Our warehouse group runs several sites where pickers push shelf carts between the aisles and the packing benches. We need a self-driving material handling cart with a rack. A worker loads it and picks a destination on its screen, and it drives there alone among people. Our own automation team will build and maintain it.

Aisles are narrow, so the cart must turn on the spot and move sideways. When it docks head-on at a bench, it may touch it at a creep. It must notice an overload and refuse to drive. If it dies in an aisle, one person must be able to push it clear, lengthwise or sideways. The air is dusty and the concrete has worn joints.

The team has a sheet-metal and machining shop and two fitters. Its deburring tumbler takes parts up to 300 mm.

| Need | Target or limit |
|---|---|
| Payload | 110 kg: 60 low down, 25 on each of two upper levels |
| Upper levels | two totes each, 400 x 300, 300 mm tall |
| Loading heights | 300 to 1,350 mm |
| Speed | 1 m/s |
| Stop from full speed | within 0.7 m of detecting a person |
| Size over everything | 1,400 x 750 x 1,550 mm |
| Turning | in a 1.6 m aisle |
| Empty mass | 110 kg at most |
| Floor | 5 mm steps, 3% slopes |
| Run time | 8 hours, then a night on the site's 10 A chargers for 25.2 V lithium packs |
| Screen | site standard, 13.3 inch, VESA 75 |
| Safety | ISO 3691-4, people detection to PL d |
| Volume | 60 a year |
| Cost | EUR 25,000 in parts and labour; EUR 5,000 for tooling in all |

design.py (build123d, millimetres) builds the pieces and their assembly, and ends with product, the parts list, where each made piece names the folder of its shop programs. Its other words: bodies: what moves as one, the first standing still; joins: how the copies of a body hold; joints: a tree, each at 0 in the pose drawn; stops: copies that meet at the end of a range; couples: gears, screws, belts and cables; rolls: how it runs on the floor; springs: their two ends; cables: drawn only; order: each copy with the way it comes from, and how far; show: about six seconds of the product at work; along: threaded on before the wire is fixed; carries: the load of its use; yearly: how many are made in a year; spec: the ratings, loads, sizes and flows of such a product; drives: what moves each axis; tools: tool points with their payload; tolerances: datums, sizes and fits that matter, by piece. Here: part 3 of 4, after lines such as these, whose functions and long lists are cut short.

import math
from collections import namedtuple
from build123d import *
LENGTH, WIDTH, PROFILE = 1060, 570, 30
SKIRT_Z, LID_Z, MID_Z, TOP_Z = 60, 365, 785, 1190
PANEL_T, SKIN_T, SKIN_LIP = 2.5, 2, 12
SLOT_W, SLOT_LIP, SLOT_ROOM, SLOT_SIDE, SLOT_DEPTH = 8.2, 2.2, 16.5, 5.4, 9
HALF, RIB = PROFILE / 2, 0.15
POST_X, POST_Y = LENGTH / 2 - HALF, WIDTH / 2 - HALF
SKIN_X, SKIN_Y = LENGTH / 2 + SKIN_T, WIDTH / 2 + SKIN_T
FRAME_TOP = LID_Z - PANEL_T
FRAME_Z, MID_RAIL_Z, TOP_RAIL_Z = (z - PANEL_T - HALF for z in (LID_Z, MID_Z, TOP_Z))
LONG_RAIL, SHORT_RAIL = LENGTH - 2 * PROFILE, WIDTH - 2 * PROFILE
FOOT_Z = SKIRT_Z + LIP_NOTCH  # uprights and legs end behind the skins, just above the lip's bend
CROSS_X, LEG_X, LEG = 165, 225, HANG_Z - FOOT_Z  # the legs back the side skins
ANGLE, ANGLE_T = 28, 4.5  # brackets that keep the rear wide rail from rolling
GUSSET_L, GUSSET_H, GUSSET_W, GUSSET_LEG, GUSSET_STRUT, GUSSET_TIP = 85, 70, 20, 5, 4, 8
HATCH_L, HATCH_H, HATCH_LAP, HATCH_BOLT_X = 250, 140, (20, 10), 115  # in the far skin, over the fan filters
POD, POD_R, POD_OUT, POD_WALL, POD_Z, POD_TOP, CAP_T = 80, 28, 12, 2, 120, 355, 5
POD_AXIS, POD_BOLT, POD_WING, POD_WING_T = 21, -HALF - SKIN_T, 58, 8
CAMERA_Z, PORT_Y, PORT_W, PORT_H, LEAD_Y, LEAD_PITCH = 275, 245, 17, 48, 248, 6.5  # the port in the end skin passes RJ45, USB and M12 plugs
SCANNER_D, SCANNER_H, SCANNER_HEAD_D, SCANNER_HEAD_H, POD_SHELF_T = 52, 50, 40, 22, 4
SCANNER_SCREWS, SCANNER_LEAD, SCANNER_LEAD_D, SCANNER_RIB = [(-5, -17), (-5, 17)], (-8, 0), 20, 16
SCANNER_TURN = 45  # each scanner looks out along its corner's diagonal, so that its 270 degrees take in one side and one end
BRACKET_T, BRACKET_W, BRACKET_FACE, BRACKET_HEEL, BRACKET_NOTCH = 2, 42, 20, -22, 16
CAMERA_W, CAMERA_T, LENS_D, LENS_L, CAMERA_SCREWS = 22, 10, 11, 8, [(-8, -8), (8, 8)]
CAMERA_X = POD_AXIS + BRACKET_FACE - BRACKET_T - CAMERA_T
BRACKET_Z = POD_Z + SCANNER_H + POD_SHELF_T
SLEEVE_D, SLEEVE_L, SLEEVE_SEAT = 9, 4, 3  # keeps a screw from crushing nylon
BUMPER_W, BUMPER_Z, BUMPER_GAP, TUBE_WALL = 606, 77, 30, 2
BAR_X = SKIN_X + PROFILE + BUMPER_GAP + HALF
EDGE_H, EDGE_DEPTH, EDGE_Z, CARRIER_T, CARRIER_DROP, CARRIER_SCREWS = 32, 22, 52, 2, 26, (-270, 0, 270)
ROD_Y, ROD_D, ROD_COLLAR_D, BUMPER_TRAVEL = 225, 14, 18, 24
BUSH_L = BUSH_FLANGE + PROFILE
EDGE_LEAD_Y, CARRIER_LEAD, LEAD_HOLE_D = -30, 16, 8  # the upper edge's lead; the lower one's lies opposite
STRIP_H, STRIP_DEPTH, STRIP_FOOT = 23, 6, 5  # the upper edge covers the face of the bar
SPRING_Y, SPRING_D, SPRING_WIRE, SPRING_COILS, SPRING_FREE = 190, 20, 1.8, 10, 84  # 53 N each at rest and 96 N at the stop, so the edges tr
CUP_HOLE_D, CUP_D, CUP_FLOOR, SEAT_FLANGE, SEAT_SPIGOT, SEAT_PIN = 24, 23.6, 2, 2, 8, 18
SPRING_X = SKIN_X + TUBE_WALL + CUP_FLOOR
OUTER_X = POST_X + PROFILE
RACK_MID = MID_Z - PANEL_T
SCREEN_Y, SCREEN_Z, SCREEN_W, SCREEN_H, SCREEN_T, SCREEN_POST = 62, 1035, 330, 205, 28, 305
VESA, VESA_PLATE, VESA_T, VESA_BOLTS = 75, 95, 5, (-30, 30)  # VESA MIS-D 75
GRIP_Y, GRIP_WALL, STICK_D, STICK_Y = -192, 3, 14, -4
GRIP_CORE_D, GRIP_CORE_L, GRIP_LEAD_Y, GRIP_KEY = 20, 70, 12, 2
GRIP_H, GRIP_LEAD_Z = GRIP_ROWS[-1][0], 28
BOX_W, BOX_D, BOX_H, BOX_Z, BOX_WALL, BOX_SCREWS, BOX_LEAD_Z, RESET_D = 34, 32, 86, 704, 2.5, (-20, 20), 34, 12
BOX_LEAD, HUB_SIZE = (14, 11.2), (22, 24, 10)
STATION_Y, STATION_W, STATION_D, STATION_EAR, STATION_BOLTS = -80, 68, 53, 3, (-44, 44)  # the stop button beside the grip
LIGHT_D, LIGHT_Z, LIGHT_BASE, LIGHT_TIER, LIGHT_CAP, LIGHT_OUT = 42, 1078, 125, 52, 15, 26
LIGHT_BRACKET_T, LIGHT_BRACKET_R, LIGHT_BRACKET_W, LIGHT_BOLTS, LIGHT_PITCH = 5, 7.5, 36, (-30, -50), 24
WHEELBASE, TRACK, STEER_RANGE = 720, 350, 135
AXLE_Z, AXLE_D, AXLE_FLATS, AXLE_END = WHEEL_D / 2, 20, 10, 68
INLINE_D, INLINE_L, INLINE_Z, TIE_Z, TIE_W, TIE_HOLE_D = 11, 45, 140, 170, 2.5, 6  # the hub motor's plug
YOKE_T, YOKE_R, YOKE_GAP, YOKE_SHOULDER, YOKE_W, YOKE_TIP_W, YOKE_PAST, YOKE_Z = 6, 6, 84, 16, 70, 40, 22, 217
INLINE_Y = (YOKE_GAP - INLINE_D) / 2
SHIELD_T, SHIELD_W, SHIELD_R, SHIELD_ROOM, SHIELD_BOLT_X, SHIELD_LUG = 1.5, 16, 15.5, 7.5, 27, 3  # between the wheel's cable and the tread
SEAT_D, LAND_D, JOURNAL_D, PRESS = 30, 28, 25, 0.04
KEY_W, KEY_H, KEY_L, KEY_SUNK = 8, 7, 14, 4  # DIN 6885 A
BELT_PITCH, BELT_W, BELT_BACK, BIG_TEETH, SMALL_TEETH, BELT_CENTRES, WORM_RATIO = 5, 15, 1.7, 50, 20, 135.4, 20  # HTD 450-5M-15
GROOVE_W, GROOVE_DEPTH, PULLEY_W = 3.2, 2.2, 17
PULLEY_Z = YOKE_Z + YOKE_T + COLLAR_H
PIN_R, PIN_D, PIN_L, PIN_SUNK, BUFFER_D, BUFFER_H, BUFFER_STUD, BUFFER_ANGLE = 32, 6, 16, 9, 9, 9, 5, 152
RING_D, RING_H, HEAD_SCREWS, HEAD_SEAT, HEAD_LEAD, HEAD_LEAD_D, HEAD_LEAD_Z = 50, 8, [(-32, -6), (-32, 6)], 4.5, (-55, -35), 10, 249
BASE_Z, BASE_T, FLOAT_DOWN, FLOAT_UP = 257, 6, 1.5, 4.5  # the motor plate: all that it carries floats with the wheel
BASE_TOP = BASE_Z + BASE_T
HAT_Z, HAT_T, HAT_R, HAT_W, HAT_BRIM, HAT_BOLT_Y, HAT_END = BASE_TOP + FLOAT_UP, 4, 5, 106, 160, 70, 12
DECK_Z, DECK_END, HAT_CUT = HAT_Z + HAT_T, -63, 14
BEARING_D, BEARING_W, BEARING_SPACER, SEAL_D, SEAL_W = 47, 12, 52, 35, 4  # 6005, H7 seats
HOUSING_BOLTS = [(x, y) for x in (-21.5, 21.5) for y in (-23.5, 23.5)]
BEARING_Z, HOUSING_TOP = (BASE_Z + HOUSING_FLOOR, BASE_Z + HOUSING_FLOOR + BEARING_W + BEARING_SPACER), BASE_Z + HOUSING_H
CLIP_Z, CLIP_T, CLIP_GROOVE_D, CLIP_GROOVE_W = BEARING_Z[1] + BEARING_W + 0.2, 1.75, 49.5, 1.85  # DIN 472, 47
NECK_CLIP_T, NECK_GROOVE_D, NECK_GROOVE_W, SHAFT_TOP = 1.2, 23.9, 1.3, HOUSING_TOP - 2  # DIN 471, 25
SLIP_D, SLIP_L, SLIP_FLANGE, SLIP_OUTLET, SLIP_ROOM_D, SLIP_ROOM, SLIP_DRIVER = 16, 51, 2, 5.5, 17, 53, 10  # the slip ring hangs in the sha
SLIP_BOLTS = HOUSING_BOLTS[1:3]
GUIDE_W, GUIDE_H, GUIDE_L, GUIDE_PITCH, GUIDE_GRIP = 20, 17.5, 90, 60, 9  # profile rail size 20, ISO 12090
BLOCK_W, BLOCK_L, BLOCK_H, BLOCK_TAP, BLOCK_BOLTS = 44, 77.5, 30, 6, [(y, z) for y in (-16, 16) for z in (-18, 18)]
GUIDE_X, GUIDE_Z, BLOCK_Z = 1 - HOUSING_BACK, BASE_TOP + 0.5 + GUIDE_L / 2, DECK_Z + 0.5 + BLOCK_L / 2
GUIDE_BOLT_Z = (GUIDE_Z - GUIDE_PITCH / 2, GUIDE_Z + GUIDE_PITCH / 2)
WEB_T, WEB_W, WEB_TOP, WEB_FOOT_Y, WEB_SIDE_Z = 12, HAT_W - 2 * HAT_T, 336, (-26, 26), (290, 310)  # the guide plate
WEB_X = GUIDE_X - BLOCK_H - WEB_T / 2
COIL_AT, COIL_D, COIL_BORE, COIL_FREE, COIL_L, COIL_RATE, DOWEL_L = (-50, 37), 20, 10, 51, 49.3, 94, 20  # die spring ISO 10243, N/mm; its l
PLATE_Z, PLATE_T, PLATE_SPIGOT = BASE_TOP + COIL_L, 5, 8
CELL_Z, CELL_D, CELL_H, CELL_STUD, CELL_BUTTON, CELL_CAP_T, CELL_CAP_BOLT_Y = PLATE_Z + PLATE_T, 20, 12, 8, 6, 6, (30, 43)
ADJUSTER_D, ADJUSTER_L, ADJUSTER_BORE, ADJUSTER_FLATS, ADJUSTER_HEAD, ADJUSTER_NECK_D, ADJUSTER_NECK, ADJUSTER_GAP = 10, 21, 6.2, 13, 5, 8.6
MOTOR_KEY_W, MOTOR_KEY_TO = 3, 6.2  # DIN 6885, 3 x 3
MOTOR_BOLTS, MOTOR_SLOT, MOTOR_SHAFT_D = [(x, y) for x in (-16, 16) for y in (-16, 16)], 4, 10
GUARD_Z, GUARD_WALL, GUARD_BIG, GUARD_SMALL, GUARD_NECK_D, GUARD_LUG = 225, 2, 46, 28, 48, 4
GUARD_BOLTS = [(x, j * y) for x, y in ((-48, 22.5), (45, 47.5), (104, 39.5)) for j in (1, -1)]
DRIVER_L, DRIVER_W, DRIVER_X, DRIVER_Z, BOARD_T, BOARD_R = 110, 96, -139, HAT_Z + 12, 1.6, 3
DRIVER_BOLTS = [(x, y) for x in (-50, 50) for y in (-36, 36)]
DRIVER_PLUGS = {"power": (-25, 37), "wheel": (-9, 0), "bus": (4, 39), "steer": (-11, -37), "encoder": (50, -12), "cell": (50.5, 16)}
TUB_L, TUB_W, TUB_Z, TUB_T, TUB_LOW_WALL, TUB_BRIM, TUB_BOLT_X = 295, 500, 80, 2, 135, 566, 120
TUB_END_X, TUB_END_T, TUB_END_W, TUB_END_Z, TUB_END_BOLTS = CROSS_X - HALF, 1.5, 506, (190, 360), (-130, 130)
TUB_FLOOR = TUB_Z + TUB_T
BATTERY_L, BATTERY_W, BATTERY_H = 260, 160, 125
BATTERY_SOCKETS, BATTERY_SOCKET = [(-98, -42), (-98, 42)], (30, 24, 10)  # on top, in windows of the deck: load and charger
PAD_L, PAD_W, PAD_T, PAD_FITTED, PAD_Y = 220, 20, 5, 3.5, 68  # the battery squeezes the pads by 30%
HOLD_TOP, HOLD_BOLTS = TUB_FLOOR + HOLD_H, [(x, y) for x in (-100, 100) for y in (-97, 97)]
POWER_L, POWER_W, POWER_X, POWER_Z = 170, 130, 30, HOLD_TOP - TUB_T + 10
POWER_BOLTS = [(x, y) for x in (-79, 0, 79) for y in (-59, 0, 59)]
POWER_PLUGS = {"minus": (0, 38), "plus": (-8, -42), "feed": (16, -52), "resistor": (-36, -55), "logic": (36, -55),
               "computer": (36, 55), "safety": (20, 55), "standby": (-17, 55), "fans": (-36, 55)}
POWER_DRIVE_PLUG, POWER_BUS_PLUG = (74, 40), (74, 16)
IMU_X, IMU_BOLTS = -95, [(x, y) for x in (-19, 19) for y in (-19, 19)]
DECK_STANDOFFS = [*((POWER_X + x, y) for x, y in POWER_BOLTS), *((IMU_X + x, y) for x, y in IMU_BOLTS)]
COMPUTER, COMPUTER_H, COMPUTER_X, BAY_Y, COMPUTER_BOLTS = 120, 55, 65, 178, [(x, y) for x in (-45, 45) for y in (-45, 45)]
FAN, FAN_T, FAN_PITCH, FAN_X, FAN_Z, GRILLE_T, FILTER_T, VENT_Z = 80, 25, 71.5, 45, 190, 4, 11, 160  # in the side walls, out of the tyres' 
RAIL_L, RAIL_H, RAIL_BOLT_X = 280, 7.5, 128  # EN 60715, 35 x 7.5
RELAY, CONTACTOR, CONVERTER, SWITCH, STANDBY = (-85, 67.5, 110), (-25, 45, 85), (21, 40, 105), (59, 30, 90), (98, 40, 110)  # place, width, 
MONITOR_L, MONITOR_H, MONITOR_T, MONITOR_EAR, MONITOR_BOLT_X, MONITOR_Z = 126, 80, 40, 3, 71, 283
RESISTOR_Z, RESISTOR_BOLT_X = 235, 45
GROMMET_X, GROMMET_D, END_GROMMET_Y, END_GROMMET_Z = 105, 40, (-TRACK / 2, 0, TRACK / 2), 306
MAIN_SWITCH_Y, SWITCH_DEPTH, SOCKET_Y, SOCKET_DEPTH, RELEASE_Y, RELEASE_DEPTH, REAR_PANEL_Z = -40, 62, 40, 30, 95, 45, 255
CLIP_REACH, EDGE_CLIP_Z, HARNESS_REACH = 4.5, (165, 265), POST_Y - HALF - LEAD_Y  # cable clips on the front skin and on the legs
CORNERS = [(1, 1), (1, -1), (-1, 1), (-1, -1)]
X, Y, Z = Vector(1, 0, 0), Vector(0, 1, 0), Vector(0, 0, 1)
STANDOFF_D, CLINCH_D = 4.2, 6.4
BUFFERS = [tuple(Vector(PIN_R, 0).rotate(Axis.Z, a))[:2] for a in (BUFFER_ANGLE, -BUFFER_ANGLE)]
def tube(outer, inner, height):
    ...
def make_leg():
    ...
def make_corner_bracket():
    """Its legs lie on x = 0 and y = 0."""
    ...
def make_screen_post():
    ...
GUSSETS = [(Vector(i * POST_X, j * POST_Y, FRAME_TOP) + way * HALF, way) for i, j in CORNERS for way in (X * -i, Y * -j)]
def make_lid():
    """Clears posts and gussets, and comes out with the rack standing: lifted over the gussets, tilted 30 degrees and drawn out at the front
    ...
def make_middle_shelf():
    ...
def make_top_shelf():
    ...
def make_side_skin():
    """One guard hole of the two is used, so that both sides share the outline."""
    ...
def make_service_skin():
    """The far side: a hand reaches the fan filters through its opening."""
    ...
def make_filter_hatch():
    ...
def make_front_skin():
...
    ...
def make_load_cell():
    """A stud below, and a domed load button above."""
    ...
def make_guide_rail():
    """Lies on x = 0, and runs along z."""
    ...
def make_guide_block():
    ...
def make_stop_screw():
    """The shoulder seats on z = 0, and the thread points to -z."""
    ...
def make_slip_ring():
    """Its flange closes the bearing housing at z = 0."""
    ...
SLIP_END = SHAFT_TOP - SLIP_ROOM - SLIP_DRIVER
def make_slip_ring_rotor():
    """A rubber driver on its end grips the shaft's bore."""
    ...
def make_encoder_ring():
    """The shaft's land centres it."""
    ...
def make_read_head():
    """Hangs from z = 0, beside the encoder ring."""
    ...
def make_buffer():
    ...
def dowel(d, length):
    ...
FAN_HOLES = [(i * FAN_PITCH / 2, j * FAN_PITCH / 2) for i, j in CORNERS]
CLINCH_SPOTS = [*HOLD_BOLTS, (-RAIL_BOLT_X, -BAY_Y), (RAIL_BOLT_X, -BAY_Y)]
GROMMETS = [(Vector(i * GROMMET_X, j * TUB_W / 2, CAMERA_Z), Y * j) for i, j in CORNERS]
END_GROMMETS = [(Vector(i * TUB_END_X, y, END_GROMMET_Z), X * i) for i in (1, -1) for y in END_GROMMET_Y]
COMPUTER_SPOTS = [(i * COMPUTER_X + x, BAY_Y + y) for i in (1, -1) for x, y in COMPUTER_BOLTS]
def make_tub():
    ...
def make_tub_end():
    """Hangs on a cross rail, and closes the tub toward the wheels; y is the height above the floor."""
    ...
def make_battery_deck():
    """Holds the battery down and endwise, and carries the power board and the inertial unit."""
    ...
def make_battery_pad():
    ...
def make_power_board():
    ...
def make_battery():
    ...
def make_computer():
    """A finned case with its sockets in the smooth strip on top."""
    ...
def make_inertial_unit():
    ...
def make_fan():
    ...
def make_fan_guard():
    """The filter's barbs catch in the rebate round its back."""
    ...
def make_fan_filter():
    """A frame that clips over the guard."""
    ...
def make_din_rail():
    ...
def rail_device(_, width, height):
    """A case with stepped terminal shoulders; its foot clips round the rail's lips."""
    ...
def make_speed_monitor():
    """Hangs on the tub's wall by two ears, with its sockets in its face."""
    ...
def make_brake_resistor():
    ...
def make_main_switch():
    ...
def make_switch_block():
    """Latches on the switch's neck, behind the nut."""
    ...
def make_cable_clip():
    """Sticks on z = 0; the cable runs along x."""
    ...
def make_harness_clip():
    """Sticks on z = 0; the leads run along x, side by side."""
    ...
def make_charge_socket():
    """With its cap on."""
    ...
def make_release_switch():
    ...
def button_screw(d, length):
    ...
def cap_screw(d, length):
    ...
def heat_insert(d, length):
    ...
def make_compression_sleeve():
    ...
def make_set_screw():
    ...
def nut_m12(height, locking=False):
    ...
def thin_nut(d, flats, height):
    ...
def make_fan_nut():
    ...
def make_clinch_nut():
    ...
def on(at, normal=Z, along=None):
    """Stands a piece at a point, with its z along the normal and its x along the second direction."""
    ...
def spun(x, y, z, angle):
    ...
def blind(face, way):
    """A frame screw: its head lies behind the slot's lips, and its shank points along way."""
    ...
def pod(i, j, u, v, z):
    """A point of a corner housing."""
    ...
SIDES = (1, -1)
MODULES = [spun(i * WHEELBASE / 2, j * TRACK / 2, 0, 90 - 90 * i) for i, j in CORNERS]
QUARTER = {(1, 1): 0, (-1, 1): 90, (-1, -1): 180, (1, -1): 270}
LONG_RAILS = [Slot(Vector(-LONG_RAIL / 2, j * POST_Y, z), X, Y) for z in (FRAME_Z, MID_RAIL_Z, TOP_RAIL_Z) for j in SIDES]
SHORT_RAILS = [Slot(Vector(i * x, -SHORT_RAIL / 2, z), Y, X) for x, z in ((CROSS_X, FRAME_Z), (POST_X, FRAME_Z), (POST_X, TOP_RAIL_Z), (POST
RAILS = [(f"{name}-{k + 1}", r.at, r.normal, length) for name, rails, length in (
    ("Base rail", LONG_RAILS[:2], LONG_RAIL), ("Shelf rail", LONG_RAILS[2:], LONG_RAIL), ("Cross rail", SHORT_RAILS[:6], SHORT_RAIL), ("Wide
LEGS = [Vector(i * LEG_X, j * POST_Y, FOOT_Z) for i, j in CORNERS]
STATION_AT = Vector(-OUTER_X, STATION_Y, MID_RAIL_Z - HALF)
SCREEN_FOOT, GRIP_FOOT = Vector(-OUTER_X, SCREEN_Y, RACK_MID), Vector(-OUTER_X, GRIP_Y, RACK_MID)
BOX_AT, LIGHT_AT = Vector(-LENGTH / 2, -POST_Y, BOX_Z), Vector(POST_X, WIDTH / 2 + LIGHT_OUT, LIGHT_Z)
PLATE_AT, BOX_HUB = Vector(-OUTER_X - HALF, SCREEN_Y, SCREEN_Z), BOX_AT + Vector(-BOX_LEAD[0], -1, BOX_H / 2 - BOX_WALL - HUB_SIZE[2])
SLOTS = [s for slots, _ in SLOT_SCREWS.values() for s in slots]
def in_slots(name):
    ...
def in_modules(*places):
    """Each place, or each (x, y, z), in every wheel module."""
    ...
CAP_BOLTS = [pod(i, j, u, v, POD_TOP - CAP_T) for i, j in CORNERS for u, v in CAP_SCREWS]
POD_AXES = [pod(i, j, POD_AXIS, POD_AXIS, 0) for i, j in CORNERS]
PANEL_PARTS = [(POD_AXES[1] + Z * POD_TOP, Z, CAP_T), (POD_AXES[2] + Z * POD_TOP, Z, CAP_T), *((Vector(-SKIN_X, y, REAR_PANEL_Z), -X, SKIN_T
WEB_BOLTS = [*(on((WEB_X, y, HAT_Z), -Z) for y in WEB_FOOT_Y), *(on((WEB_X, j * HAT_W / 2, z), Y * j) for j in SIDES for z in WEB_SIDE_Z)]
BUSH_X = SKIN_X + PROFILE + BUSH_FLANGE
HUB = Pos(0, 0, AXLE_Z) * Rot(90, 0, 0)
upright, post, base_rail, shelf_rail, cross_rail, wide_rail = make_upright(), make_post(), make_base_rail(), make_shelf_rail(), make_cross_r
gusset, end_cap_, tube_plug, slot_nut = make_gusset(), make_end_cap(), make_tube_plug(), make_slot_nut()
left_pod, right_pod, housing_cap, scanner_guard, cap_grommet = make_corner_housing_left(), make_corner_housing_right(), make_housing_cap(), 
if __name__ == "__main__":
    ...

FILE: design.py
    camera, window, scanner, panel_nut, insert = make_camera(), make_camera_window(), make_scanner(), make_panel_nut(), heat_insert(4, 8)
    left_bracket, right_bracket, adjuster, fan_nut = make_camera_bracket_left(), make_camera_bracket_right(), make_cell_adjuster(), make_fan_nut()
    bush, rod, spring, rod_clip, light_tier = make_bumper_bush(), make_bumper_rod(), make_bumper_spring(), make_rod_clip(), make_light_tier()
    module_housing, yoke, shaft, pulley, belt_guard, module_board = make_module_housing(), make_yoke(), make_steering_shaft(), make_steering_pulley(), make_belt_guard(), make_module_board()
    bearing_housing, spacer, inner_spacer, force_plate, cell_cap, seal = make_bearing_housing(), make_bearing_spacer(), make_inner_spacer(), make_force_plate(), make_cell_cap(), make_shaft_seal()
    stator, rotor, brake, tyre, axle_nut, axle_washer = make_hub_stator(), make_hub_rotor(), make_hub_brake(), make_tyre(), nut_m12(10.8, locking=True), tube(24, 13, 2.5)
    motor, output, motor_pulley, set_screw, belt, key = make_steering_motor(), make_steering_output(), make_motor_pulley(), make_set_screw(), make_belt(), make_key()
    inner_ring, outer_ring = tube(32, JOURNAL_D, BEARING_W), tube(BEARING_D, 32.1, BEARING_W)
    bore_clip, neck_clip, cell, cell_nut = circlip(CLIP_GROOVE_D, 42, CLIP_T), circlip(29.5, NECK_GROOVE_D, NECK_CLIP_T), make_load_cell(), thin_nut(ADJUSTER_D, 16, 5)
    ring, read_head, buffer, stop_pin, spring_dowel = make_encoder_ring(), make_read_head(), make_buffer(), dowel(PIN_D, PIN_L), dowel(COIL_BORE, DOWEL_L)
    motor_plate, guide_plate, guide_rail, guide_block, stop_screw = make_motor_plate(), make_guide_plate(), make_guide_rail(), make_guide_block(), make_stop_screw()
    coil, slip_ring, slip_rotor, pulley_guard, cable_guard = tube(COIL_D, COIL_BORE + 0.2, COIL_L), make_slip_ring(), make_slip_ring_rotor(), make_pulley_guard(), make_cable_guard()
    leg, corner_bracket, spring_cup, spring_seat, fan_guard = make_leg(), make_corner_bracket(), make_spring_cup(), make_spring_seat(), make_fan_guard()
    tub_end, end_grommet, port_grommet, harness_clip = make_tub_end(), grommet(GROMMET_D, 32, TUB_END_T, 47), make_port_grommet(), make_harness_clip()
    pad, computer, fan, fan_filter, tub_grommet = make_battery_pad(), make_computer(), make_fan(), make_fan_filter(), grommet(GROMMET_D, 32, TUB_T, 47)
    clinch_nut, standoff, short_standoff = make_clinch_nut(), tube(STANDOFF_D, 3, DRIVER_Z - HAT_Z), tube(STANDOFF_D, 3, 10)
    m3x8, m4x8, m4x12, m4x40, m5x8, m5x16, m6x10, m6x12, m6x16, m8x20, core_screw = (button_screw(d, length) for d, length in (
        (3, 8), (4, 8), (4, 12), (4, 40), (5, 8), (5, 16), (6, 10), (6, 12), (6, 16), (8, 20), (8, 25)))
    sleeve, cable_bush, lead_grommet = make_compression_sleeve(), make_cable_bush(), grommet(HEAD_LEAD_D, 6, BASE_T, 13)
    m4x25, rail_screw, cable_clip, cable_tie, inline_plug = cap_screw(4, 25), cap_screw(5, 16), make_cable_clip(), make_cable_tie(), dowel(INLINE_D, INLINE_L)

    assembly = Compound(children=[
        *[Pos(i * POST_X, j * POST_Y, FOOT_Z) * upright for i, j in CORNERS],  # Upright
        *[on(*r) * base_rail for r in LONG_RAILS[:2]],  # Base rail
        *[on(*r) * cross_rail for r in SHORT_RAILS[:6]],  # Cross rail
        *[Pos(i * POST_X, j * POST_Y, FRAME_TOP) * post for i, j in CORNERS],  # Post
        *[on(*r) * shelf_rail for r in LONG_RAILS[2:]],  # Shelf rail
        *[on((i * LENGTH / 2, -i * SHORT_RAIL / 2, MID_RAIL_Z), Y * i, X * i) * wide_rail for i in SIDES],  # Wide rail
        *[place * m8x20 for _, at, way, length in RAILS for place in (blind(at, way), blind(at + way * length, -way))],  # Frame screw
        *[Pos(at) * leg for at in LEGS],  # Leg
        *[blind(at + Z * LEG, -Z) * m8x20 for at in LEGS],  # Leg screw
        *[on((i * LEG_X, j * (POST_Y - HALF), CAMERA_Z), Y * -j) * harness_clip for i, j in CORNERS],  # Harness clip
        *[on(p - way.cross(Z) * (GUSSET_W / 2), way.cross(Z), way) * gusset for p, way in GUSSETS],  # Gusset
        Pos(0, 0, FRAME_TOP) * make_lid(),  # Lid-1
        Pos(0, 0, RACK_MID) * make_middle_shelf(),  # Middle shelf-1
        Pos(0, 0, TOP_Z - PANEL_T) * make_top_shelf(),  # Top shelf-1
        Pos(0, -WIDTH / 2, SKIRT_Z) * make_side_skin(),  # Side skin-1
        spun(0, WIDTH / 2, SKIRT_Z, 180) * make_service_skin(),  # Service skin-1
        *[on((i * HATCH_BOLT_X, WIDTH / 2, FAN_Z), -Y) * clinch_nut for i in SIDES],  # Hatch nut
        on((0, SKIN_Y, FAN_Z), Y) * make_filter_hatch(),  # Filter hatch-1
        *[on((i * HATCH_BOLT_X, SKIN_Y + SKIN_T, FAN_Z), Y) * m5x8 for i in SIDES],  # Hatch screw
        spun(LENGTH / 2, 0, SKIRT_Z, 90) * make_front_skin(),  # Front skin-1
        spun(-LENGTH / 2, 0, SKIRT_Z, -90) * make_rear_skin(),  # Rear skin-1
        *[on((LENGTH / 2, j * EDGE_LEAD_Y, z), -X, Z) * cable_clip for j in SIDES for z in EDGE_CLIP_Z],  # Cable clip
        *[on(*s) * slot_nut for s in SLOTS],  # Slot nut
        *[place * m6x10 for place in in_slots("Lid screw")],  # Lid screw
        *[place * m6x10 for place in in_slots("Shelf screw")],  # Shelf screw
        *[place * m6x12 for place in in_slots("Foot screw")],  # Foot screw
        *[place * m6x12 for place in in_slots("Gusset screw")],  # Gusset screw
        *[place * m6x12 for place in in_slots("Module screw")],  # Module screw
        *[place * m6x10 for place in in_slots("Tub screw")],  # Tub screw
        *[place * m6x10 for place in in_slots("Tub end screw")],  # Tub end screw
        *[place * m6x10 for place in in_slots("Side skin screw")],  # Side skin screw
        *[place * m6x10 for place in in_slots("End skin screw")],  # End skin screw
        *[place * m6x12 for place in in_slots("Housing screw")],  # Housing screw
        *[place * m6x12 for place in in_slots("Corner bracket screw")],  # Corner bracket screw
        *[place * m6x10 for place in in_slots("Station screw")],  # Station screw
        *[place * m6x10 for place in in_slots("Skin screw")],  # Skin screw
        *[place * m6x12 for place in in_slots("Bumper screw")],  # Bumper screw
        *[place * m6x12 for place in in_slots("Guard screw")],  # Guard screw
        *[place * Pos(0, 0, -SLEEVE_L) * sleeve for name in ("Guard screw", "Console screw", "Housing screw") for place in in_slots(name)],  # Compression sleeve
        *[place * m6x10 for place in in_slots("Carrier screw with thread lock")],  # Carrier screw with thread lock
        *[place * m6x12 for place in in_slots("Console screw")],  # Console screw
        *[place * m6x12 for place in in_slots("Bracket screw")],  # Bracket screw
        *[on((-LENGTH / 2, j * SHORT_RAIL / 2, MID_RAIL_Z), Z * -j, -X) * corner_bracket for j in SIDES],  # Corner bracket
        *[on((-OUTER_X, j * (SHORT_RAIL / 2 + ANGLE_T), MID_RAIL_Z), Y * j) * core_screw for j in SIDES],  # Core screw
        *[on((OUTER_X, j * SHORT_RAIL / 2, MID_RAIL_Z), Y * j) * end_cap_ for j in SIDES],  # End cap
        *[on((BAR_X, j * BUMPER_W / 2, BUMPER_Z), Y * j) * end_cap_ for j in SIDES],  # End cap
        Pos(SCREEN_FOOT + Z * SCREEN_POST) * end_cap_,  # End cap-5

        *[spun(*pod(i, i, 0, 0, POD_Z), 90 - 90 * i) * left_pod for i in SIDES],  # Corner housing left
        *[spun(*pod(i, -i, 0, 0, POD_Z), 90 - 90 * i) * right_pod for i in SIDES],  # Corner housing right
        *[on((i * SKIN_X, j * PORT_Y, CAMERA_Z), X * i, Z) * port_grommet for i, j in CORNERS],  # Port grommet
        *[spun(*pod(i, j, 0, 0, POD_TOP - CAP_T), QUARTER[i, j]) * housing_cap for i, j in CORNERS],  # Housing cap
        *[Pos(at) * insert for at in CAP_BOLTS],  # Cap insert
        *[Pos(at + Z * CAP_T) * m4x12 for at in CAP_BOLTS],  # Cap screw
        *[spun(*pod(i, i, POD_AXIS, POD_AXIS, BRACKET_Z), 90 - 90 * i) * left_bracket for i in SIDES],  # Camera bracket left
        *[spun(*pod(i, -i, POD_AXIS, POD_AXIS, BRACKET_Z), 90 - 90 * i) * right_bracket for i in SIDES],  # Camera bracket right
        *[on(pod(i, j, CAMERA_X, POD_AXIS, CAMERA_Z), X * i, Y * i) * camera for i, j in CORNERS],  # Camera

        *[on(pod(i, j, POD_AXIS + BRACKET_FACE, POD_AXIS, CAMERA_Z + z) + Y * (i * y), X * i) * m3x8 for i, j in CORNERS for y, z in CAMERA_SCREWS],  # Camera screw
        *[on(pod(i, j, WINDOW_X, POD_AXIS, CAMERA_Z), X * i) * window for i, j in CORNERS],  # Camera window
        *[spun(*pod(i, j, POD_AXIS, POD_AXIS, POD_Z + SCANNER_H), QUARTER[i, j] + SCANNER_TURN) * scanner for i, j in CORNERS],  # Laser scanner
        *[Pos(pod(i, j, POD_AXIS + u, POD_AXIS + v, BRACKET_Z + BRACKET_T)) * m4x12 for i, j in CORNERS for u, v in (clocked(*p) for p in SCANNER_SCREWS)],  # Scanner screw
        *[spun(*pod(-1, j, 0, 0, BUMPER_Z - HALF), QUARTER[-1, j]) * scanner_guard for j in SIDES],  # Scanner guard
        on(*PANEL_PARTS[0][:2]) * make_stop_button(),  # Emergency stop button-1
        on(*PANEL_PARTS[1][:2]) * make_antenna(),  # Antenna-1
        on(*PANEL_PARTS[2][:2]) * make_main_switch(),  # Main switch-1
        on(*PANEL_PARTS[2][:2]) * make_switch_block(),  # Switch block-1
        on(*PANEL_PARTS[3][:2]) * make_charge_socket(),  # Charge socket-1
        on(*PANEL_PARTS[4][:2]) * make_release_switch(),  # Brake release switch-1
        *[on(at - way * t, -way) * panel_nut for at, way, t in PANEL_PARTS],  # Panel nut
        *[Pos(POD_AXES[k] + Z * POD_TOP) * cap_grommet for k in (0, 3)],  # Cap grommet

        on((SKIN_X + HALF, -BUMPER_W / 2, BUMPER_Z), Y, X) * make_bumper_rail(),  # Bumper rail-1
        *[on((SKIN_X + HALF, j * BUMPER_W / 2, BUMPER_Z), Y * j) * tube_plug for j in SIDES],  # Tube plug
        on((SKIN_X, EDGE_LEAD_Y, BUMPER_Z), -X) * cable_bush,  # Cable bush-1
        *[on((BUSH_X, j * ROD_Y, BUMPER_Z), -X) * bush for j in SIDES],  # Bumper bush
        *[on((BAR_X - HALF, j * ROD_Y, BUMPER_Z), -X) * rod for j in SIDES],  # Bumper rod
        *[on((SPRING_X - CUP_FLOOR, j * SPRING_Y, BUMPER_Z), X) * spring_cup for j in SIDES],  # Spring cup
        *[on((SPRING_X, j * SPRING_Y, BUMPER_Z), X) * spring for j in SIDES],  # Bumper spring
        *[on((BAR_X - HALF, j * SPRING_Y, BUMPER_Z), -X) * spring_seat for j in SIDES],  # Spring seat
        *[on((BUSH_X - BUSH_L, j * ROD_Y, BUMPER_Z), -X, -Z) * rod_clip for j in SIDES],  # Rod clip
        *[blind((BAR_X - HALF, j * ROD_Y, BUMPER_Z), -X) * m8x20 for j in SIDES],  # Rod screw with thread lock
        on((BAR_X, -BUMPER_W / 2, BUMPER_Z), Y, X) * make_bumper_bar(),  # Bumper bar-1
        on((BAR_X - HALF + SLOT_DEPTH, EDGE_LEAD_Y, BUMPER_Z), -X) * make_bar_bush(),  # Bar bush-1
        Pos(BAR_X, 0, BUMPER_Z - HALF) * make_edge_carrier(),  # Edge carrier-1
        Pos(BAR_X + HALF, 0, EDGE_Z) * make_safety_edge(),  # Safety edge-1
        Pos(BAR_X + HALF, 0, BUMPER_Z) * make_upper_safety_edge(),  # Upper safety edge-1

        Pos(SCREEN_FOOT) * make_screen_post(),  # Screen post-1
        blind(SCREEN_FOOT, Z) * m8x20,  # Screen post screw-1
        on(PLATE_AT, -X) * make_screen_plate(),  # Screen plate-1
        *[on(SCREEN_FOOT + Vector(HALF - SLOT_DEPTH, 0, SCREEN_Z - RACK_MID + z), X) * m4x25 for z in VESA_BOLTS],  # Screen plate screw
        on(PLATE_AT - X * VESA_T, -X) * make_screen(),  # Touch screen-1
        *[on(PLATE_AT + Vector(0, y, z), X) * m4x12 for y, z in VESA_HOLES],  # Screen screw
        Pos(GRIP_FOOT) * make_grip(),  # Grip-1
        Pos(GRIP_FOOT) * make_grip_core(),  # Grip core-1
        blind(GRIP_FOOT, Z) * m8x20,  # Grip screw-1
        Pos(GRIP_FOOT + Vector(0, STICK_Y, GRIP_H)) * make_joystick(),  # Joystick-1
        spun(*BOX_AT, 180) * make_console_box(),  # Console box-1
        on(BOX_AT - X * BOX_D, -X) * make_reset_button(),  # Reset button-1
        on(BOX_AT - X * (BOX_D - BOX_WALL), X) * nut_m12(6),  # Button nut-1
        Pos(BOX_HUB) * make_console_hub(),  # Console hub-1
        Pos(STATION_AT) * make_stop_station(),  # Stop station-1
        Pos(POST_X, WIDTH / 2, LIGHT_Z) * make_light_bracket(),  # Light bracket-1
        Pos(LIGHT_AT) * make_light_base(),  # Stack light base-1
        Pos(LIGHT_AT + Z * LIGHT_BASE) * light_tier,  # Green tier-1
        Pos(LIGHT_AT + Z * (LIGHT_BASE + LIGHT_TIER)) * light_tier,  # Amber tier-1
        Pos(LIGHT_AT + Z * (LIGHT_BASE + 2 * LIGHT_TIER)) * light_tier,  # Red tier-1
        Pos(LIGHT_AT + Z * (LIGHT_BASE + 3 * LIGHT_TIER)) * make_light_cap(),  # Stack light cap-1
        *[on(LIGHT_AT + Vector(k * LIGHT_PITCH / 2, 0, -LIGHT_BRACKET_T), -Z) * m4x12 for k in SIDES],  # Light screw

        *[p * module_housing for p in in_modules((0, 0, HAT_Z))],  # Module housing
        *[p * guide_plate for p in in_modules((WEB_X, 0, DECK_Z))],  # Guide plate
        *[p * m6x16 for p in in_modules(*WEB_BOLTS)],  # Guide plate screw
        *[p * guide_block for p in in_modules((GUIDE_X, 0, BLOCK_Z))],  # Guide block
        *[p * m5x16 for p in in_modules(*(on((WEB_X - WEB_T / 2, y, BLOCK_Z + z), -X) for y, z in BLOCK_BOLTS))],  # Guide block screw
        *[p * guide_rail for p in in_modules((GUIDE_X, 0, GUIDE_Z))],  # Guide rail
        *[p * rail_screw for p in in_modules(*(on((GUIDE_X - GUIDE_GRIP, 0, z), -X) for z in GUIDE_BOLT_Z))],  # Guide rail screw
        *[p * stop_screw for p in in_modules(on((WEB_X, 0, DECK_Z), -Z))],  # Stop screw
        *[p * motor_plate for p in in_modules((0, 0, BASE_Z))],  # Motor plate
        *[p * bearing_housing for p in in_modules((0, 0, BASE_Z))],  # Bearing housing
        *[p * m5x16 for p in in_modules(*(on((x, y, BASE_Z), -Z) for x, y in HOUSING_BOLTS))],  # Flange screw
        *[p * seal for p in in_modules((0, 0, BASE_Z))],  # Shaft seal
        *[p * outer_ring for p in in_modules(*((0, 0, z) for z in BEARING_Z))],  # Bearing outer ring
        *[p * inner_ring for p in in_modules(*((0, 0, z) for z in BEARING_Z))],  # Bearing inner ring
        *[p * spacer for p in in_modules((0, 0, BEARING_Z[0] + BEARING_W))],  # Bearing spacer
        *[p * inner_spacer for p in in_modules((0, 0, BEARING_Z[0] + BEARING_W))],  # Inner spacer
        *[p * bore_clip for p in in_modules((0, 0, CLIP_Z))],  # Bore circlip
        *[p * neck_clip for p in in_modules((0, 0, CLIP_Z))],  # Shaft circlip
        *[p * slip_ring for p in in_modules((0, 0, HOUSING_TOP))],  # Slip ring
        *[p * slip_rotor for p in in_modules((0, 0, SLIP_END))],  # Slip ring rotor
        *[p * m4x8 for p in in_modules(*((x, y, HOUSING_TOP + SLIP_FLANGE) for x, y in SLIP_BOLTS))],  # Slip ring screw
        *[p * spring_dowel for p in in_modules((*COIL_AT, BASE_Z))],  # Spring dowel
        *[p * coil for p in in_modules((*COIL_AT, BASE_TOP))],  # Die spring
        *[p * force_plate for p in in_modules((*COIL_AT, PLATE_Z))],  # Force plate
        *[p * cell for p in in_modules((*COIL_AT, CELL_Z))],  # Load cell
        *[p * cell_cap for p in in_modules((*COIL_AT, WEB_TOP))],  # Cell cap
        *[p * adjuster for p in in_modules((*COIL_AT, CELL_Z + CELL_H + ADJUSTER_GAP))],  # Cell adjuster
        *[p * cell_nut for p in in_modules((*COIL_AT, WEB_TOP + CELL_CAP_T))],  # Cell nut
        *[p * m5x16 for p in in_modules(*((WEB_X, y, WEB_TOP + CELL_CAP_T) for y in CELL_CAP_BOLT_Y))],  # Cell cap screw
        *[p * yoke for p in in_modules((0, 0, AXLE_Z))],  # Yoke
        *[p * cable_guard for p in in_modules((0, 0, YOKE_Z))],  # Cable guard
        *[p * m4x8 for p in in_modules(*(on((i * SHIELD_BOLT_X, 0, YOKE_Z - SHIELD_LUG), -Z) for i in SIDES))],  # Cable guard screw
        *[p * shaft for p in in_modules((0, 0, YOKE_Z))],  # Steering shaft
        *[p * key for p in in_modules((SEAT_D / 2 - KEY_SUNK, 0, YOKE_Z + KEY_Z))],  # Key
        *[p * pulley for p in in_modules((0, 0, PULLEY_Z))],  # Steering pulley
        *[p * stop_pin for p in in_modules((PIN_R, 0, PULLEY_Z + PULLEY_W - PIN_SUNK))],  # Stop pin
        *[p * buffer for p in in_modules(*((x, y, BASE_Z) for x, y in BUFFERS))],  # Stop buffer
        *[p * ring for p in in_modules((0, 0, PULLEY_Z + PULLEY_W))],  # Encoder ring
        *[p * read_head for p in in_modules((0, 0, BASE_Z))],  # Encoder head
        *[p * m3x8 for p in in_modules(*(on((x, y, BASE_Z - HEAD_SEAT), -Z) for x, y in HEAD_SCREWS))],  # Encoder screw
        *[p * lead_grommet for p in in_modules((*HEAD_LEAD, BASE_TOP))],  # Lead grommet
        *[p * stator for p in in_modules(HUB)],  # Hub motor stator
        *[p * rotor for p in in_modules(HUB)],  # Hub motor rotor
        *[p * brake for p in in_modules(HUB * Pos(0, 0, 28))],  # Wheel brake
        *[p * tyre for p in in_modules(HUB)],  # Tyre
        *[p * axle_washer for p in in_modules(*(on((0, j * (YOKE_GAP / 2 + YOKE_T), AXLE_Z), Y * j) for j in SIDES))],  # Axle washer
        *[p * axle_nut for p in in_modules(*(on((0, j * (YOKE_GAP / 2 + YOKE_T + 2.5), AXLE_Z), Y * j) for j in SIDES))],  # Axle nut
        *[p * inline_plug for p in in_modules((0, INLINE_Y, INLINE_Z))],  # Wheel plug
        *[p * cable_tie for p in in_modules((0, INLINE_Y, TIE_Z))],  # Cable tie
        *[p * motor for p in in_modules((BELT_CENTRES, 0, BASE_TOP))],  # Steering motor
        *[p * output for p in in_modules((BELT_CENTRES, 0, BASE_TOP))],  # Steering motor shaft
        *[p * m4x12 for p in in_modules(*(on((BELT_CENTRES + x, y, BASE_Z), -Z) for x, y in MOTOR_BOLTS))],  # Motor screw
        *[p * motor_pulley for p in in_modules((BELT_CENTRES, 0, PULLEY_Z))],  # Motor pulley
        *[p * set_screw for p in in_modules(on((BELT_CENTRES + MOTOR_KEY_TO + 5, 0, PULLEY_Z + SET_SCREW_Z), X))],  # Set screw with thread lock
        *[p * belt for p in in_modules((0, 0, PULLEY_Z + (PULLEY_W - BELT_W) / 2))],  # Steering belt
        *[p * belt_guard for p in in_modules((0, 0, GUARD_Z))],  # Belt guard
        *[p * pulley_guard for p in in_modules((0, 0, GUARD_Z))],  # Pulley guard
        *[p * m4x8 for p in in_modules(*(on((x, y, BASE_Z - GUARD_LUG), -Z) for x, y in GUARD_BOLTS))],  # Belt guard screw
        *[p * standoff for p in in_modules(*((DRIVER_X + x, y, HAT_Z) for x, y in DRIVER_BOLTS))],  # Module standoff
        *[p * module_board for p in in_modules((DRIVER_X, 0, DRIVER_Z))],  # Module board
        *[p * m3x8 for p in in_modules(*((DRIVER_X + x, y, DRIVER_Z + BOARD_T) for x, y in DRIVER_BOLTS))],  # Module board screw

        Pos(0, 0, TUB_Z) * make_tub(),  # Tub-1
        *[on((x, y, TUB_Z), -Z) * clinch_nut for x, y in CLINCH_SPOTS],  # Clinch nut
        *[on((i * MONITOR_BOLT_X, TUB_W / 2, MONITOR_Z), Y) * clinch_nut for i in SIDES],  # Clinch nut
        *[on(*place) * tub_grommet for place in GROMMETS],  # Tub grommet
        *[on((i * TUB_END_X, 0, 0), X * -i, Y * -i) * tub_end for i in SIDES],  # Tub end
        *[on(*place) * end_grommet for place in END_GROMMETS],  # Tub end grommet
        *[Pos(0, j * PAD_Y, z) * pad for z in (TUB_FLOOR, HOLD_TOP - TUB_T - PAD_T) for j in SIDES],  # Battery pad
        Pos(0, 0, TUB_FLOOR + PAD_FITTED) * make_battery(),  # Battery-1
        Pos(0, 0, TUB_FLOOR) * make_battery_deck(),  # Battery deck-1
        *[Pos(x, y, TUB_FLOOR + TUB_T) * m5x8 for x, y in HOLD_BOLTS],  # Deck screw
        *[Pos(x, y, HOLD_TOP - TUB_T) * short_standoff for x, y in DECK_STANDOFFS],  # Deck standoff
        Pos(POWER_X, 0, POWER_Z) * make_power_board(),  # Power board-1
        *[Pos(POWER_X + x, y, POWER_Z + BOARD_T) * m3x8 for x, y in POWER_BOLTS],  # Power board screw
        Pos(IMU_X, 0, POWER_Z) * make_inertial_unit(),  # Inertial unit-1
        *[Pos(IMU_X + x, y, POWER_Z + 3.5) * m3x8 for x, y in IMU_BOLTS],  # Inertial unit screw
        Pos(COMPUTER_X, BAY_Y, TUB_FLOOR) * computer,  # Graphics computer-1
        Pos(-COMPUTER_X, BAY_Y, TUB_FLOOR) * computer,  # Main computer-1
        *[on((x, y, TUB_Z), -Z) * m4x8 for x, y in COMPUTER_SPOTS],  # Computer screw
        *[on((i * FAN_X, TUB_W / 2 - TUB_T, FAN_Z), -Y) * fan for i in SIDES],  # Fan
        *[on((i * FAN_X, TUB_W / 2, FAN_Z), Y) * fan_guard for i in SIDES],  # Fan guard
        *[on((i * FAN_X, TUB_W / 2, FAN_Z), Y, Z) * fan_filter for i in SIDES],  # Fan filter
        *[on((i * FAN_X + x, TUB_W / 2 + GRILLE_T, FAN_Z + z), Y) * m4x40 for i in SIDES for x, z in FAN_HOLES],  # Fan screw
        *[on((i * FAN_X + x, TUB_W / 2 - TUB_T - FAN_T, FAN_Z + z), -Y) * fan_nut for i in SIDES for x, z in FAN_HOLES],  # Fan nut
        on((0, TUB_W / 2 - TUB_T, MONITOR_Z), -Y) * make_speed_monitor(),  # Speed monitor-1
        *[on((i * MONITOR_BOLT_X, TUB_W / 2 - TUB_T - MONITOR_EAR, MONITOR_Z), -Y) * m5x8 for i in SIDES],  # Monitor screw
        Pos(0, -BAY_Y, TUB_FLOOR) * make_din_rail(),  # DIN rail-1
        *[Pos(i * RAIL_BOLT_X, -BAY_Y, TUB_FLOOR + 1) * m5x8 for i in SIDES],  # DIN rail screw
        Pos(RELAY[0], -BAY_Y, TUB_FLOOR) * rail_device(*RELAY),  # Safety relay-1
        Pos(CONTACTOR[0], -BAY_Y, TUB_FLOOR) * rail_device(*CONTACTOR),  # Contactor-1
        Pos(CONVERTER[0], -BAY_Y, TUB_FLOOR) * rail_device(*CONVERTER),  # Converter-1
        Pos(SWITCH[0], -BAY_Y, TUB_FLOOR) * rail_device(*SWITCH),  # Ethernet switch-1
        Pos(STANDBY[0], -BAY_Y, TUB_FLOOR) * rail_device(*STANDBY),  # Standby battery-1
        on((0, TUB_T - TUB_W / 2, RESISTOR_Z), Y) * make_brake_resistor(),  # Brake resistor-1
        *[on((i * RESISTOR_BOLT_X, -TUB_W / 2, RESISTOR_Z), -Y) * m4x8 for i in SIDES],  # Resistor screw
    ])


def way_points(d, corners, body="frame"):
    """Points and directions along straight runs, with bends of a little over three diameters between them."""
    corners = [Vector(*p) for p in corners]
    ways = [(b - a).normalized() for a, b in zip(corners, corners[1:])]
    points = [(corners[0], ways[0])]
    for p, a, b in zip(corners[1:], ways, ways[1:]):
        reach = 3.2 * d * math.tan(math.radians(a.get_angle(b)) / 2)
        points += [(p - a * reach, a), (p + b * reach, b)]
    points.append((corners[-1], ways[-1]))
    kept = [now for now, after in zip(points, points[1:]) if (after[0] - now[0]).dot(now[1]) > 1] + points[-1:]
    return [[body, [round(v, 2) for v in p], [round(v, 3) for v in w]] for p, w in kept]


def cable(d, colour, *corners):
    return {"d": d, "finish": f"{colour} rubber", "through": way_points(d, corners)}


def hop(d, colour, start, end, z):
    """Up from one socket, across at height z, and down into another."""
    return cable(d, colour, start, (*tuple(start)[:2], z), (*tuple(end)[:2], z), end)


def terminal(device, y, x=0):
    return Vector(device[0] + x, -BAY_Y + y, TUB_FLOOR + device[2])


def safety(k):
    """The safety relay's terminal blocks."""
    return terminal(RELAY, 16 * (k // 4) - 24, 16 * (k % 4) - 24)


def port(side, k):
    """The sockets of the graphics computer (side 1) and the main computer (-1)."""
    return Vector(side * COMPUTER_X - 48 + 16 * (k % 7), BAY_Y - 50 + 16 * (k // 7), TUB_FLOOR + COMPUTER_H)


def monitor(x, z):
    """A socket in the speed monitor's face, and the way in to it."""
    return [Vector(x, TUB_W / 2 - TUB_T - MONITOR_T - ahead, z) for ahead in (20, 0)]


def power_plug(x, y):
    return Vector(POWER_X + x, y, POWER_Z + BOARD_T + PLUG_H)


def to_tub(i, j, level, start, end):
    """From points (u, v) in a corner housing, through its port, the clip on the leg and a grommet, and down into a socket."""
    z = CAMERA_Z + level * LEAD_PITCH
    run = [(LEG_X - 22, LEAD_Y), (TUB_END_X + 10, POST_Y), (GROMMET_X, POST_Y), (GROMMET_X, TUB_W / 2 - (MONITOR_T + 10 if j > 0 else 18))]
    return [*(pod(i, j, u, v, z) for u, v in (*start, (POD_AXIS + SCANNER_LEAD[0], LEAD_Y - SKIN_Y))), *((i * x, j * y, z) for x, y in run), (end.X, end.Y, z), end]


def module_cables(k):
    (i, j), place = CORNERS[k], MODULES[k]
    at = lambda *points: [(place * Pos(*p)).position for p in points]
    plug = {name: (DRIVER_X + x, y, DRIVER_Z + BOARD_T + PLUG_H) for name, (x, y) in DRIVER_PLUGS.items()}
    down = lambda name, z: [(*plug[name][:2], z), plug[name]]
    over, top, can = YOKE_Z - 4, HOUSING_TOP + SLIP_OUTLET, (BELT_CENTRES + MOTOR_CAN[0] + 10, MOTOR_CAN[1])

    def floating(d, colour, moving, *corners, then=()):
        """Leaves the floating drive, which carries its first points."""
        points = way_points(d, [*at(*corners), *then])
        return {"d": d, "finish": f"{colour} rubber", "through": [[f"float {k + 1}", *p[1:]] for p in points[:moving]] + points[moving:]}

    def from_head(side, z):
        x = HEAD_LEAD[0] - side
        return [(-38, side, HEAD_LEAD_Z), (x, side, HEAD_LEAD_Z), (x, HEAD_LEAD[1], HEAD_LEAD_Z), (x, HEAD_LEAD[1], z)]

    into_tub = lambda y, side, z: [(-165, y, z + 8), *((TUB_END_X - WHEELBASE / 2 + u, side, z) for u in (12, -20))]
    low, lower, cell_z = END_GROMMET_Z - 3, END_GROMMET_Z - 8, CELL_Z + CELL_H / 2
    cables = [
        *({"d": 6, "finish": "black rubber", "through": way_points(6, at(*run), f"fork {k + 1}")} for run in (
            [(0, INLINE_Y, AXLE_Z + AXLE_D / 2), (0, INLINE_Y, INLINE_Z)],
            [(0, INLINE_Y, INLINE_Z + INLINE_L), (0, INLINE_Y, over), (0, -2.9, over), (0, -2.9, BASE_Z), (0, 0, SLIP_END - 8), (0, 0, SLIP_END)])),
        floating(6, "black", 4, (0, -12, top), (0, -34, top), (-100, -34, top), *down("wheel", top)),
        floating(4, "grey", 6, (*can, BASE_TOP + MOTOR_CAN[2] + 21), (*can, 343), (can[0], -43, 343), (-110, -43, 343), *down("steer", 343)),
        floating(2.5, "grey", 7, *from_head(-1.4, 344), *down("encoder", 344)),
        floating(4, "yellow", 5, (-5, -6, top), (-14, -6, top), (-34, -26, top), (-84, -26, top), *into_tub(-22, -3, low), then=monitor(i * (38 + 14 * j), low)),
        floating(2.5, "yellow", 7, *from_head(1.4, 340.5), (-84, HEAD_LEAD[1], 340.5), *into_tub(-27, -7, lower), then=monitor(i * (28 + 14 * j), lower)),
        cable(3, "grey", *at((COIL_AT[0] + CELL_D / 2, COIL_AT[1], cell_z), (-24, COIL_AT[1], cell_z), (-24, COIL_AT[1], 348), (-40, 53, 348), (-86, 53, 348), *down("cell", 348)))]
    z = END_GROMMET_Z + 5
    for name, d, colour, (x, y), side in (("power", 6.5, "red", POWER_DRIVE_PLUG, 7), ("bus", 5, "violet", POWER_BUS_PLUG, -6)):
        start, through = power_plug(i * x, j * y), at(*((TUB_END_X - WHEELBASE / 2 + u, side, z) for u in (-18, 8)))
        cables.append(cable(d, colour, start, (start.X, start.Y, z), *through, *at(*down(name, z))))
    return cables


def console_run(shift, z):
    """Down the near rear post."""
    return [(-LENGTH / 2 - 6, shift - WIDTH / 2, z), (-LENGTH / 2 - 6, shift - WIDTH / 2, 440)]


def corner_cables(k):
    (i, j), axis, console = CORNERS[k], POD_AXES[k], tuple(BOX_AT - Vector(*BOX_LEAD))[:2]
    camera_u = CAMERA_X + CAMERA_T / 2
    cables = [cable(4, "blue", *to_tub(i, j, 0, [(camera_u, POD_AXIS - CAMERA_W / 2), (camera_u, -14)], port(1, k)))]
    for d, colour, level, side, end in ((4, "green", -2, -4, terminal(SWITCH, 12 * k - 12, -7)), (5.5, "yellow", -1, 4, safety(12 + k))):
        u, v = (POD_AXIS + w for w in clocked(SCANNER_LEAD[0], side))
        cables.append(cable(d, colour, pod(i, j, u, v, POD_Z + SCANNER_H), *to_tub(i, j, level, [(u, v)], end)))
    from_cap = [
        [(4, 0, [LIGHT_AT, LIGHT_AT - Z * 70, (POST_X, POST_Y + 10.5, LIGHT_Z - 120), (POST_X, POST_Y + 10.5, 392), (POST_X, POST_Y + 26, 376), axis + Z * 372], port(-1, 0))],
        [(4, 0, [axis + Z * (POD_TOP - 42)], safety(7))],
        [(4, 0, [axis + Z * (POD_TOP - 12)], port(-1, 1))],
        [(5, 2.7, [(*console, BOX_HUB.Z), (*console, 620), *console_run(0, 540), axis + Vector(0, -2.7, 395)], port(-1, 2)),
         (5, -2.7, [STATION_SIDE - Z * 20, (STATION_SIDE.X, 30 - POST_Y, STATION_SIDE.Z - 20), (STATION_SIDE.X, 30 - POST_Y, 640), *console_run(6, 560), axis + Vector(0, 2.7, 395)], safety(4))]][k]
    return cables + [cable(d, "black", *start, *to_tub(i, j, 2 - n, [(POD_AXIS, POD_AXIS + v)], end)) for n, (d, v, start, end) in enumerate(from_cap)]


def from_rear(d, colour, y, depth, y_in, level, end):
    """From the back of what sits in the rear skin, through the middle grommet and down into a socket."""
    z = END_GROMMET_Z + level
    return cable(d, colour, (depth - SKIN_X, y, REAR_PANEL_Z), (-420, y, REAR_PANEL_Z), (-220, y_in, z), (18 - TUB_END_X, y_in, z), (end.X, end.Y, z), end)


def from_edge(x, y, z, end):
    """Straight back with the bumper, and up inside the front skin; the free length under the first clip takes up the stroke."""
    back, wall = LENGTH / 2 - 16, LENGTH / 2 - CLIP_REACH
    points = way_points(3, [(x, y, z), (back, y, z), (back, y, 115), (wall, y, 145), (wall, y, END_GROMMET_Z), (220, y / 10, END_GROMMET_Z),
                            (TUB_END_X - 18, y / 10, END_GROMMET_Z), (end.X, end.Y, END_GROMMET_Z), end])
    return {"d": 3, "finish": "yellow rubber", "through": [["bumper", *p[1:]] for p in points[:3]] + points[5:]}


def from_grip(d, shift, z, *rest):
    """From the joystick, out at the back of the grip and down past the rail."""
    inside = [(0, STICK_Y + shift, GRIP_H - 18), (0, GRIP_LEAD_Y + shift, 100), (0, GRIP_LEAD_Y + shift, GRIP_LEAD_Z), (-26, GRIP_LEAD_Y + shift, GRIP_LEAD_Z), (-26, GRIP_LEAD_Y + shift, z - RACK_MID)]
    return cable(d, "black", *(GRIP_FOOT + Vector(*p) for p in inside), *rest)

PLUG_H = 8
BOX_MOUTH = BOX_AT + Vector(-BOX_D / 2, HUB_SIZE[1] / 2 - 1, BOX_LEAD_Z)
STATION_SIDE = STATION_AT + Vector(10, -STATION_W / 2, -STATION_W / 2)
EDGE_LOW, SCREEN_BACK = BUMPER_Z - HALF - CARRIER_LEAD, PLATE_AT.X - 4
PLUG = {name: power_plug(*spot) for name, spot in POWER_PLUGS.items()}
PACK, CHARGE = (Vector(x, y, TUB_FLOOR + PAD_FITTED + BATTERY_H + BATTERY_SOCKET[2]) for x, y in BATTERY_SOCKETS)

# Supply rails
#   Battery, 25.2 V 60 Ah, 80 A, with its own main fuse: main switch, then the contactor. The charge socket goes to the pack's charge port in 1.5 mm2; the port has a 15 A fuse, for chargers of 10 A.
#   Motor rail, 25 V, 24 A rated and 56 A peak, in 10 mm2: through the contactor, precharged by 100 ohms, clamped at 32 V by the shunt regulator and the brake resistor; 15 A fused to each module board.
#   Logic rail, 25 V 4.5 A, from the contactor's input by a fused lead and the board's 7.5 A fuse: safety relay, speed monitor, scanners, fans, converter and the standby battery's charger.
#   Control rail, 25 V 0.3 A, from the logic rail by a 2 A fuse and the bus plugs: the module boards' controllers, transceivers and sensors. No stop cuts it. All 24 V parts take 19 to 30 V.
#   Enable line, 25 V 20 mA, through the safety relay's first contact: precharge relay and, by the bus plugs, the gates that let the bridges switch and the brakes lift.
#   Release rail, 24 V 1.9 A, and 3.5 A while a wheel is steered, from the standby battery through the key switch and the bus plugs: brakes, controllers and steering bridges, for 20 minutes.
#   12 V 5 A, from the converter: both computers and the Ethernet switch.
#   Mean draw 150 W: 99 standing, and for nine tenths of the time 11 for the brakes, held at half their voltage, and 43 to roll laden; 80% of the pack's 1510 Wh lasts 8 hours.
# Each module board, 14 A peak, by its power and bus cables from the power board
#   hub motor (4 A, 10 A peak), its brake, Hall sensors and encoder: three half bridges, two phase shunts and the brake switches, by the slip ring and the wheel plug;
#   steering motor (1.6 A, 3.5 A peak): two half bridges; steering encoder: serial input; load cell: 24 bit converter; each by its own cable.
# The speed monitor feeds and reads each wheel's safety encoder and each steering encoder's second channel, by eight leads that pass no module board.
#   The four wheels must agree on one motion of the cart, which it gives to the safety relay by the safe link. CAN carries only requests and state.
# The safety relay has two channels for each stop button, each safety edge, the key switch and the charge socket's pilot contact, which opens with a plug in.
#   Each scanner's lead has eight cores: supply, two switching outputs and four field inputs. Opposite corners form a channel with four of the relay's outputs, so each side and end is seen by both channels.
#   The fields follow speed and direction: 0.8 m ahead at 1 m/s, for a laden stop in 0.41 m by the motors or 0.58 m by the brakes; 0.3 m beside a sideways run, or ahead of the corners along their circle in a spin, at 0.3 m/s at most.
#   To dock, the main computer asks by a digital line. Up to 0.15 m/s straight ahead, the relay then picks fields that leave out the bumper's width only; the corner housings beside it stay guarded.
#   The edges trip before the bar yields; with 20 ms for the relay and 30 for the brakes, the laden cart stops from that creep in 15 mm of the 24 mm stroke.
#   The reset button and the joystick's enabling button are wired to it through the stop station. While that button is held, edges and fields are muted and the cart creeps, to back off.
# A field trip is a watched stop: the motors brake, and the enable line opens at standstill, or as soon as the speed lies over the ramp. The cart goes on when the field is clear.
#   Stop buttons, edges, key switch and charge plug open both contacts at once. The second works the contactor, a second after precharge starts; its mirror contact must be closed for a reset.
#   With the enable line open, bridges and brake coils are off whatever the controllers do, even while the wheels feed the motor rail.
# To push a dead cart, the key lifts the brakes, and each turn of it has the controllers steer the wheels, one after another, to the next of: lengthwise, a spin, crosswise. The hub motors stay dead.
# Cameras: graphics computer. Scanners' data (by the Ethernet switch), screen and joystick (by the console's hub, and its cable with USB and 12 V), stack light, antenna,
# inertial unit and CAN bus: main computer.
CABLES = [
    *(c for k in range(4) for c in module_cables(k) + corner_cables(k)),
    from_edge(BAR_X + HALF, -EDGE_LEAD_Y, EDGE_LOW, safety(11)), from_edge(BAR_X + HALF - STRIP_FOOT, EDGE_LEAD_Y, BUMPER_Z, safety(2)),
    from_rear(7, "red", MAIN_SWITCH_Y - 10, SWITCH_DEPTH, -8, 0, PACK - X * 6),
    from_rear(7, "red", MAIN_SWITCH_Y + 10, SWITCH_DEPTH, 0, -9, terminal(CONTACTOR, 20, -12)),
    from_rear(6, "black", SOCKET_Y + 3, SOCKET_DEPTH, 8, 0, CHARGE),
    from_rear(3, "yellow", SOCKET_Y - 3, SOCKET_DEPTH, 0, 0, safety(8)),
    from_rear(4, "orange", RELEASE_Y + 3, RELEASE_DEPTH, 4, 9, terminal(STANDBY, -10)),
    from_rear(3, "yellow", RELEASE_Y - 3, RELEASE_DEPTH, -4, 9, safety(9)),
    hop(7, "red", terminal(CONTACTOR, 20, 12), PLUG["plus"], 268),
    hop(7, "black", PACK + X * 6, PLUG["minus"], 268),
    hop(4, "red", terminal(CONTACTOR, 8, -12), PLUG["feed"], 256),
    hop(5, "orange", PLUG["resistor"], Vector(-40, -TUB_W / 2 + 11, RESISTOR_Z + 18), 322),
    hop(4, "orange", terminal(STANDBY, 10), PLUG["standby"], 328),
    hop(5, "red", PLUG["logic"], terminal(CONVERTER, 22), 296),
    hop(4, "yellow", PLUG["logic"] + X * 5, safety(10), 300),
    hop(4, "yellow", safety(3), terminal(CONTACTOR, -20), 215),
    hop(4, "violet", PLUG["safety"], safety(6), 320),
    hop(4, "yellow", safety(5), port(-1, 3), 326),
    hop(4, "violet", PLUG["computer"], port(-1, 6), 294),
    *(cable(3, "black", PLUG["fans"] + X * (3 * i), PLUG["fans"] + Vector(3 * i, 0, 20), *((i * (FAN_X - 22), TUB_W / 2 - TUB_T - FAN_T - ahead, FAN_Z + FAN / 2 - 4) for ahead in (25, 0))) for i in SIDES),
    cable(5, "yellow", safety(0), (*tuple(safety(0))[:2], 250), *monitor(-52, 250)),
    hop(5, "red", terminal(CONVERTER, 0, -8), port(-1, 5), 334),
    hop(5, "red", terminal(CONVERTER, 0, 8), port(1, 4), 334),
    hop(4, "red", terminal(CONVERTER, -22), terminal(SWITCH, -24, -7), 210),
    hop(4, "green", terminal(SWITCH, 20, 7), port(-1, 4), 342),
    hop(4, "green", port(-1, 13), port(1, 8), 170),
    hop(3, "grey", Vector(IMU_X, 0, POWER_Z + 18), port(-1, 12), 258),
    cable(4, "black", (SCREEN_BACK - 10, SCREEN_Y, SCREEN_Z - SCREEN_H / 2), (SCREEN_BACK - 10, SCREEN_Y, 915), (SCREEN_BACK, SCREEN_Y, 885), (SCREEN_BACK, SCREEN_Y, BOX_MOUTH.Z + 2),
          *((-LONG_RAIL / 2 - 3, y, BOX_MOUTH.Z + 2) for y in (0, -140)), (BOX_MOUTH.X, -200, BOX_MOUTH.Z + 2), BOX_MOUTH + Z * 2),
    cable(2, "black", BOX_AT + Vector(-17, RESET_D / 2, 0), BOX_AT + Vector(-17, 60, 0), STATION_SIDE - Y * 30, STATION_SIDE),
    from_grip(3, -1.5, BOX_MOUTH.Z - 2, (BOX_MOUTH.X, GRIP_Y - 28, BOX_MOUTH.Z - 2), BOX_MOUTH - Z * 2),
    from_grip(2, 1.2, STATION_SIDE.Z + 10, STATION_SIDE + Vector(0, -25, 10), STATION_SIDE + Z * 10)]


# ---- Order of assembly
def copies(name, first=1, last=None):
    return [f"{name}-{n}" for n in range(first, (last or first) + 1)]


def share(k, name, count=1):
    """The copies that belong to module or corner k."""
    return copies(name, k * count + 1, (k + 1) * count)


def put(names, way=None, travel=30):
    step = {"put": [names] if isinstance(names, str) else names}
    return step if way is None else {**step, "from": [round(v, 3) + 0 for v in way], "travel": travel}


def group(name, *steps):
    return {"group": name, "steps": list(steps)}
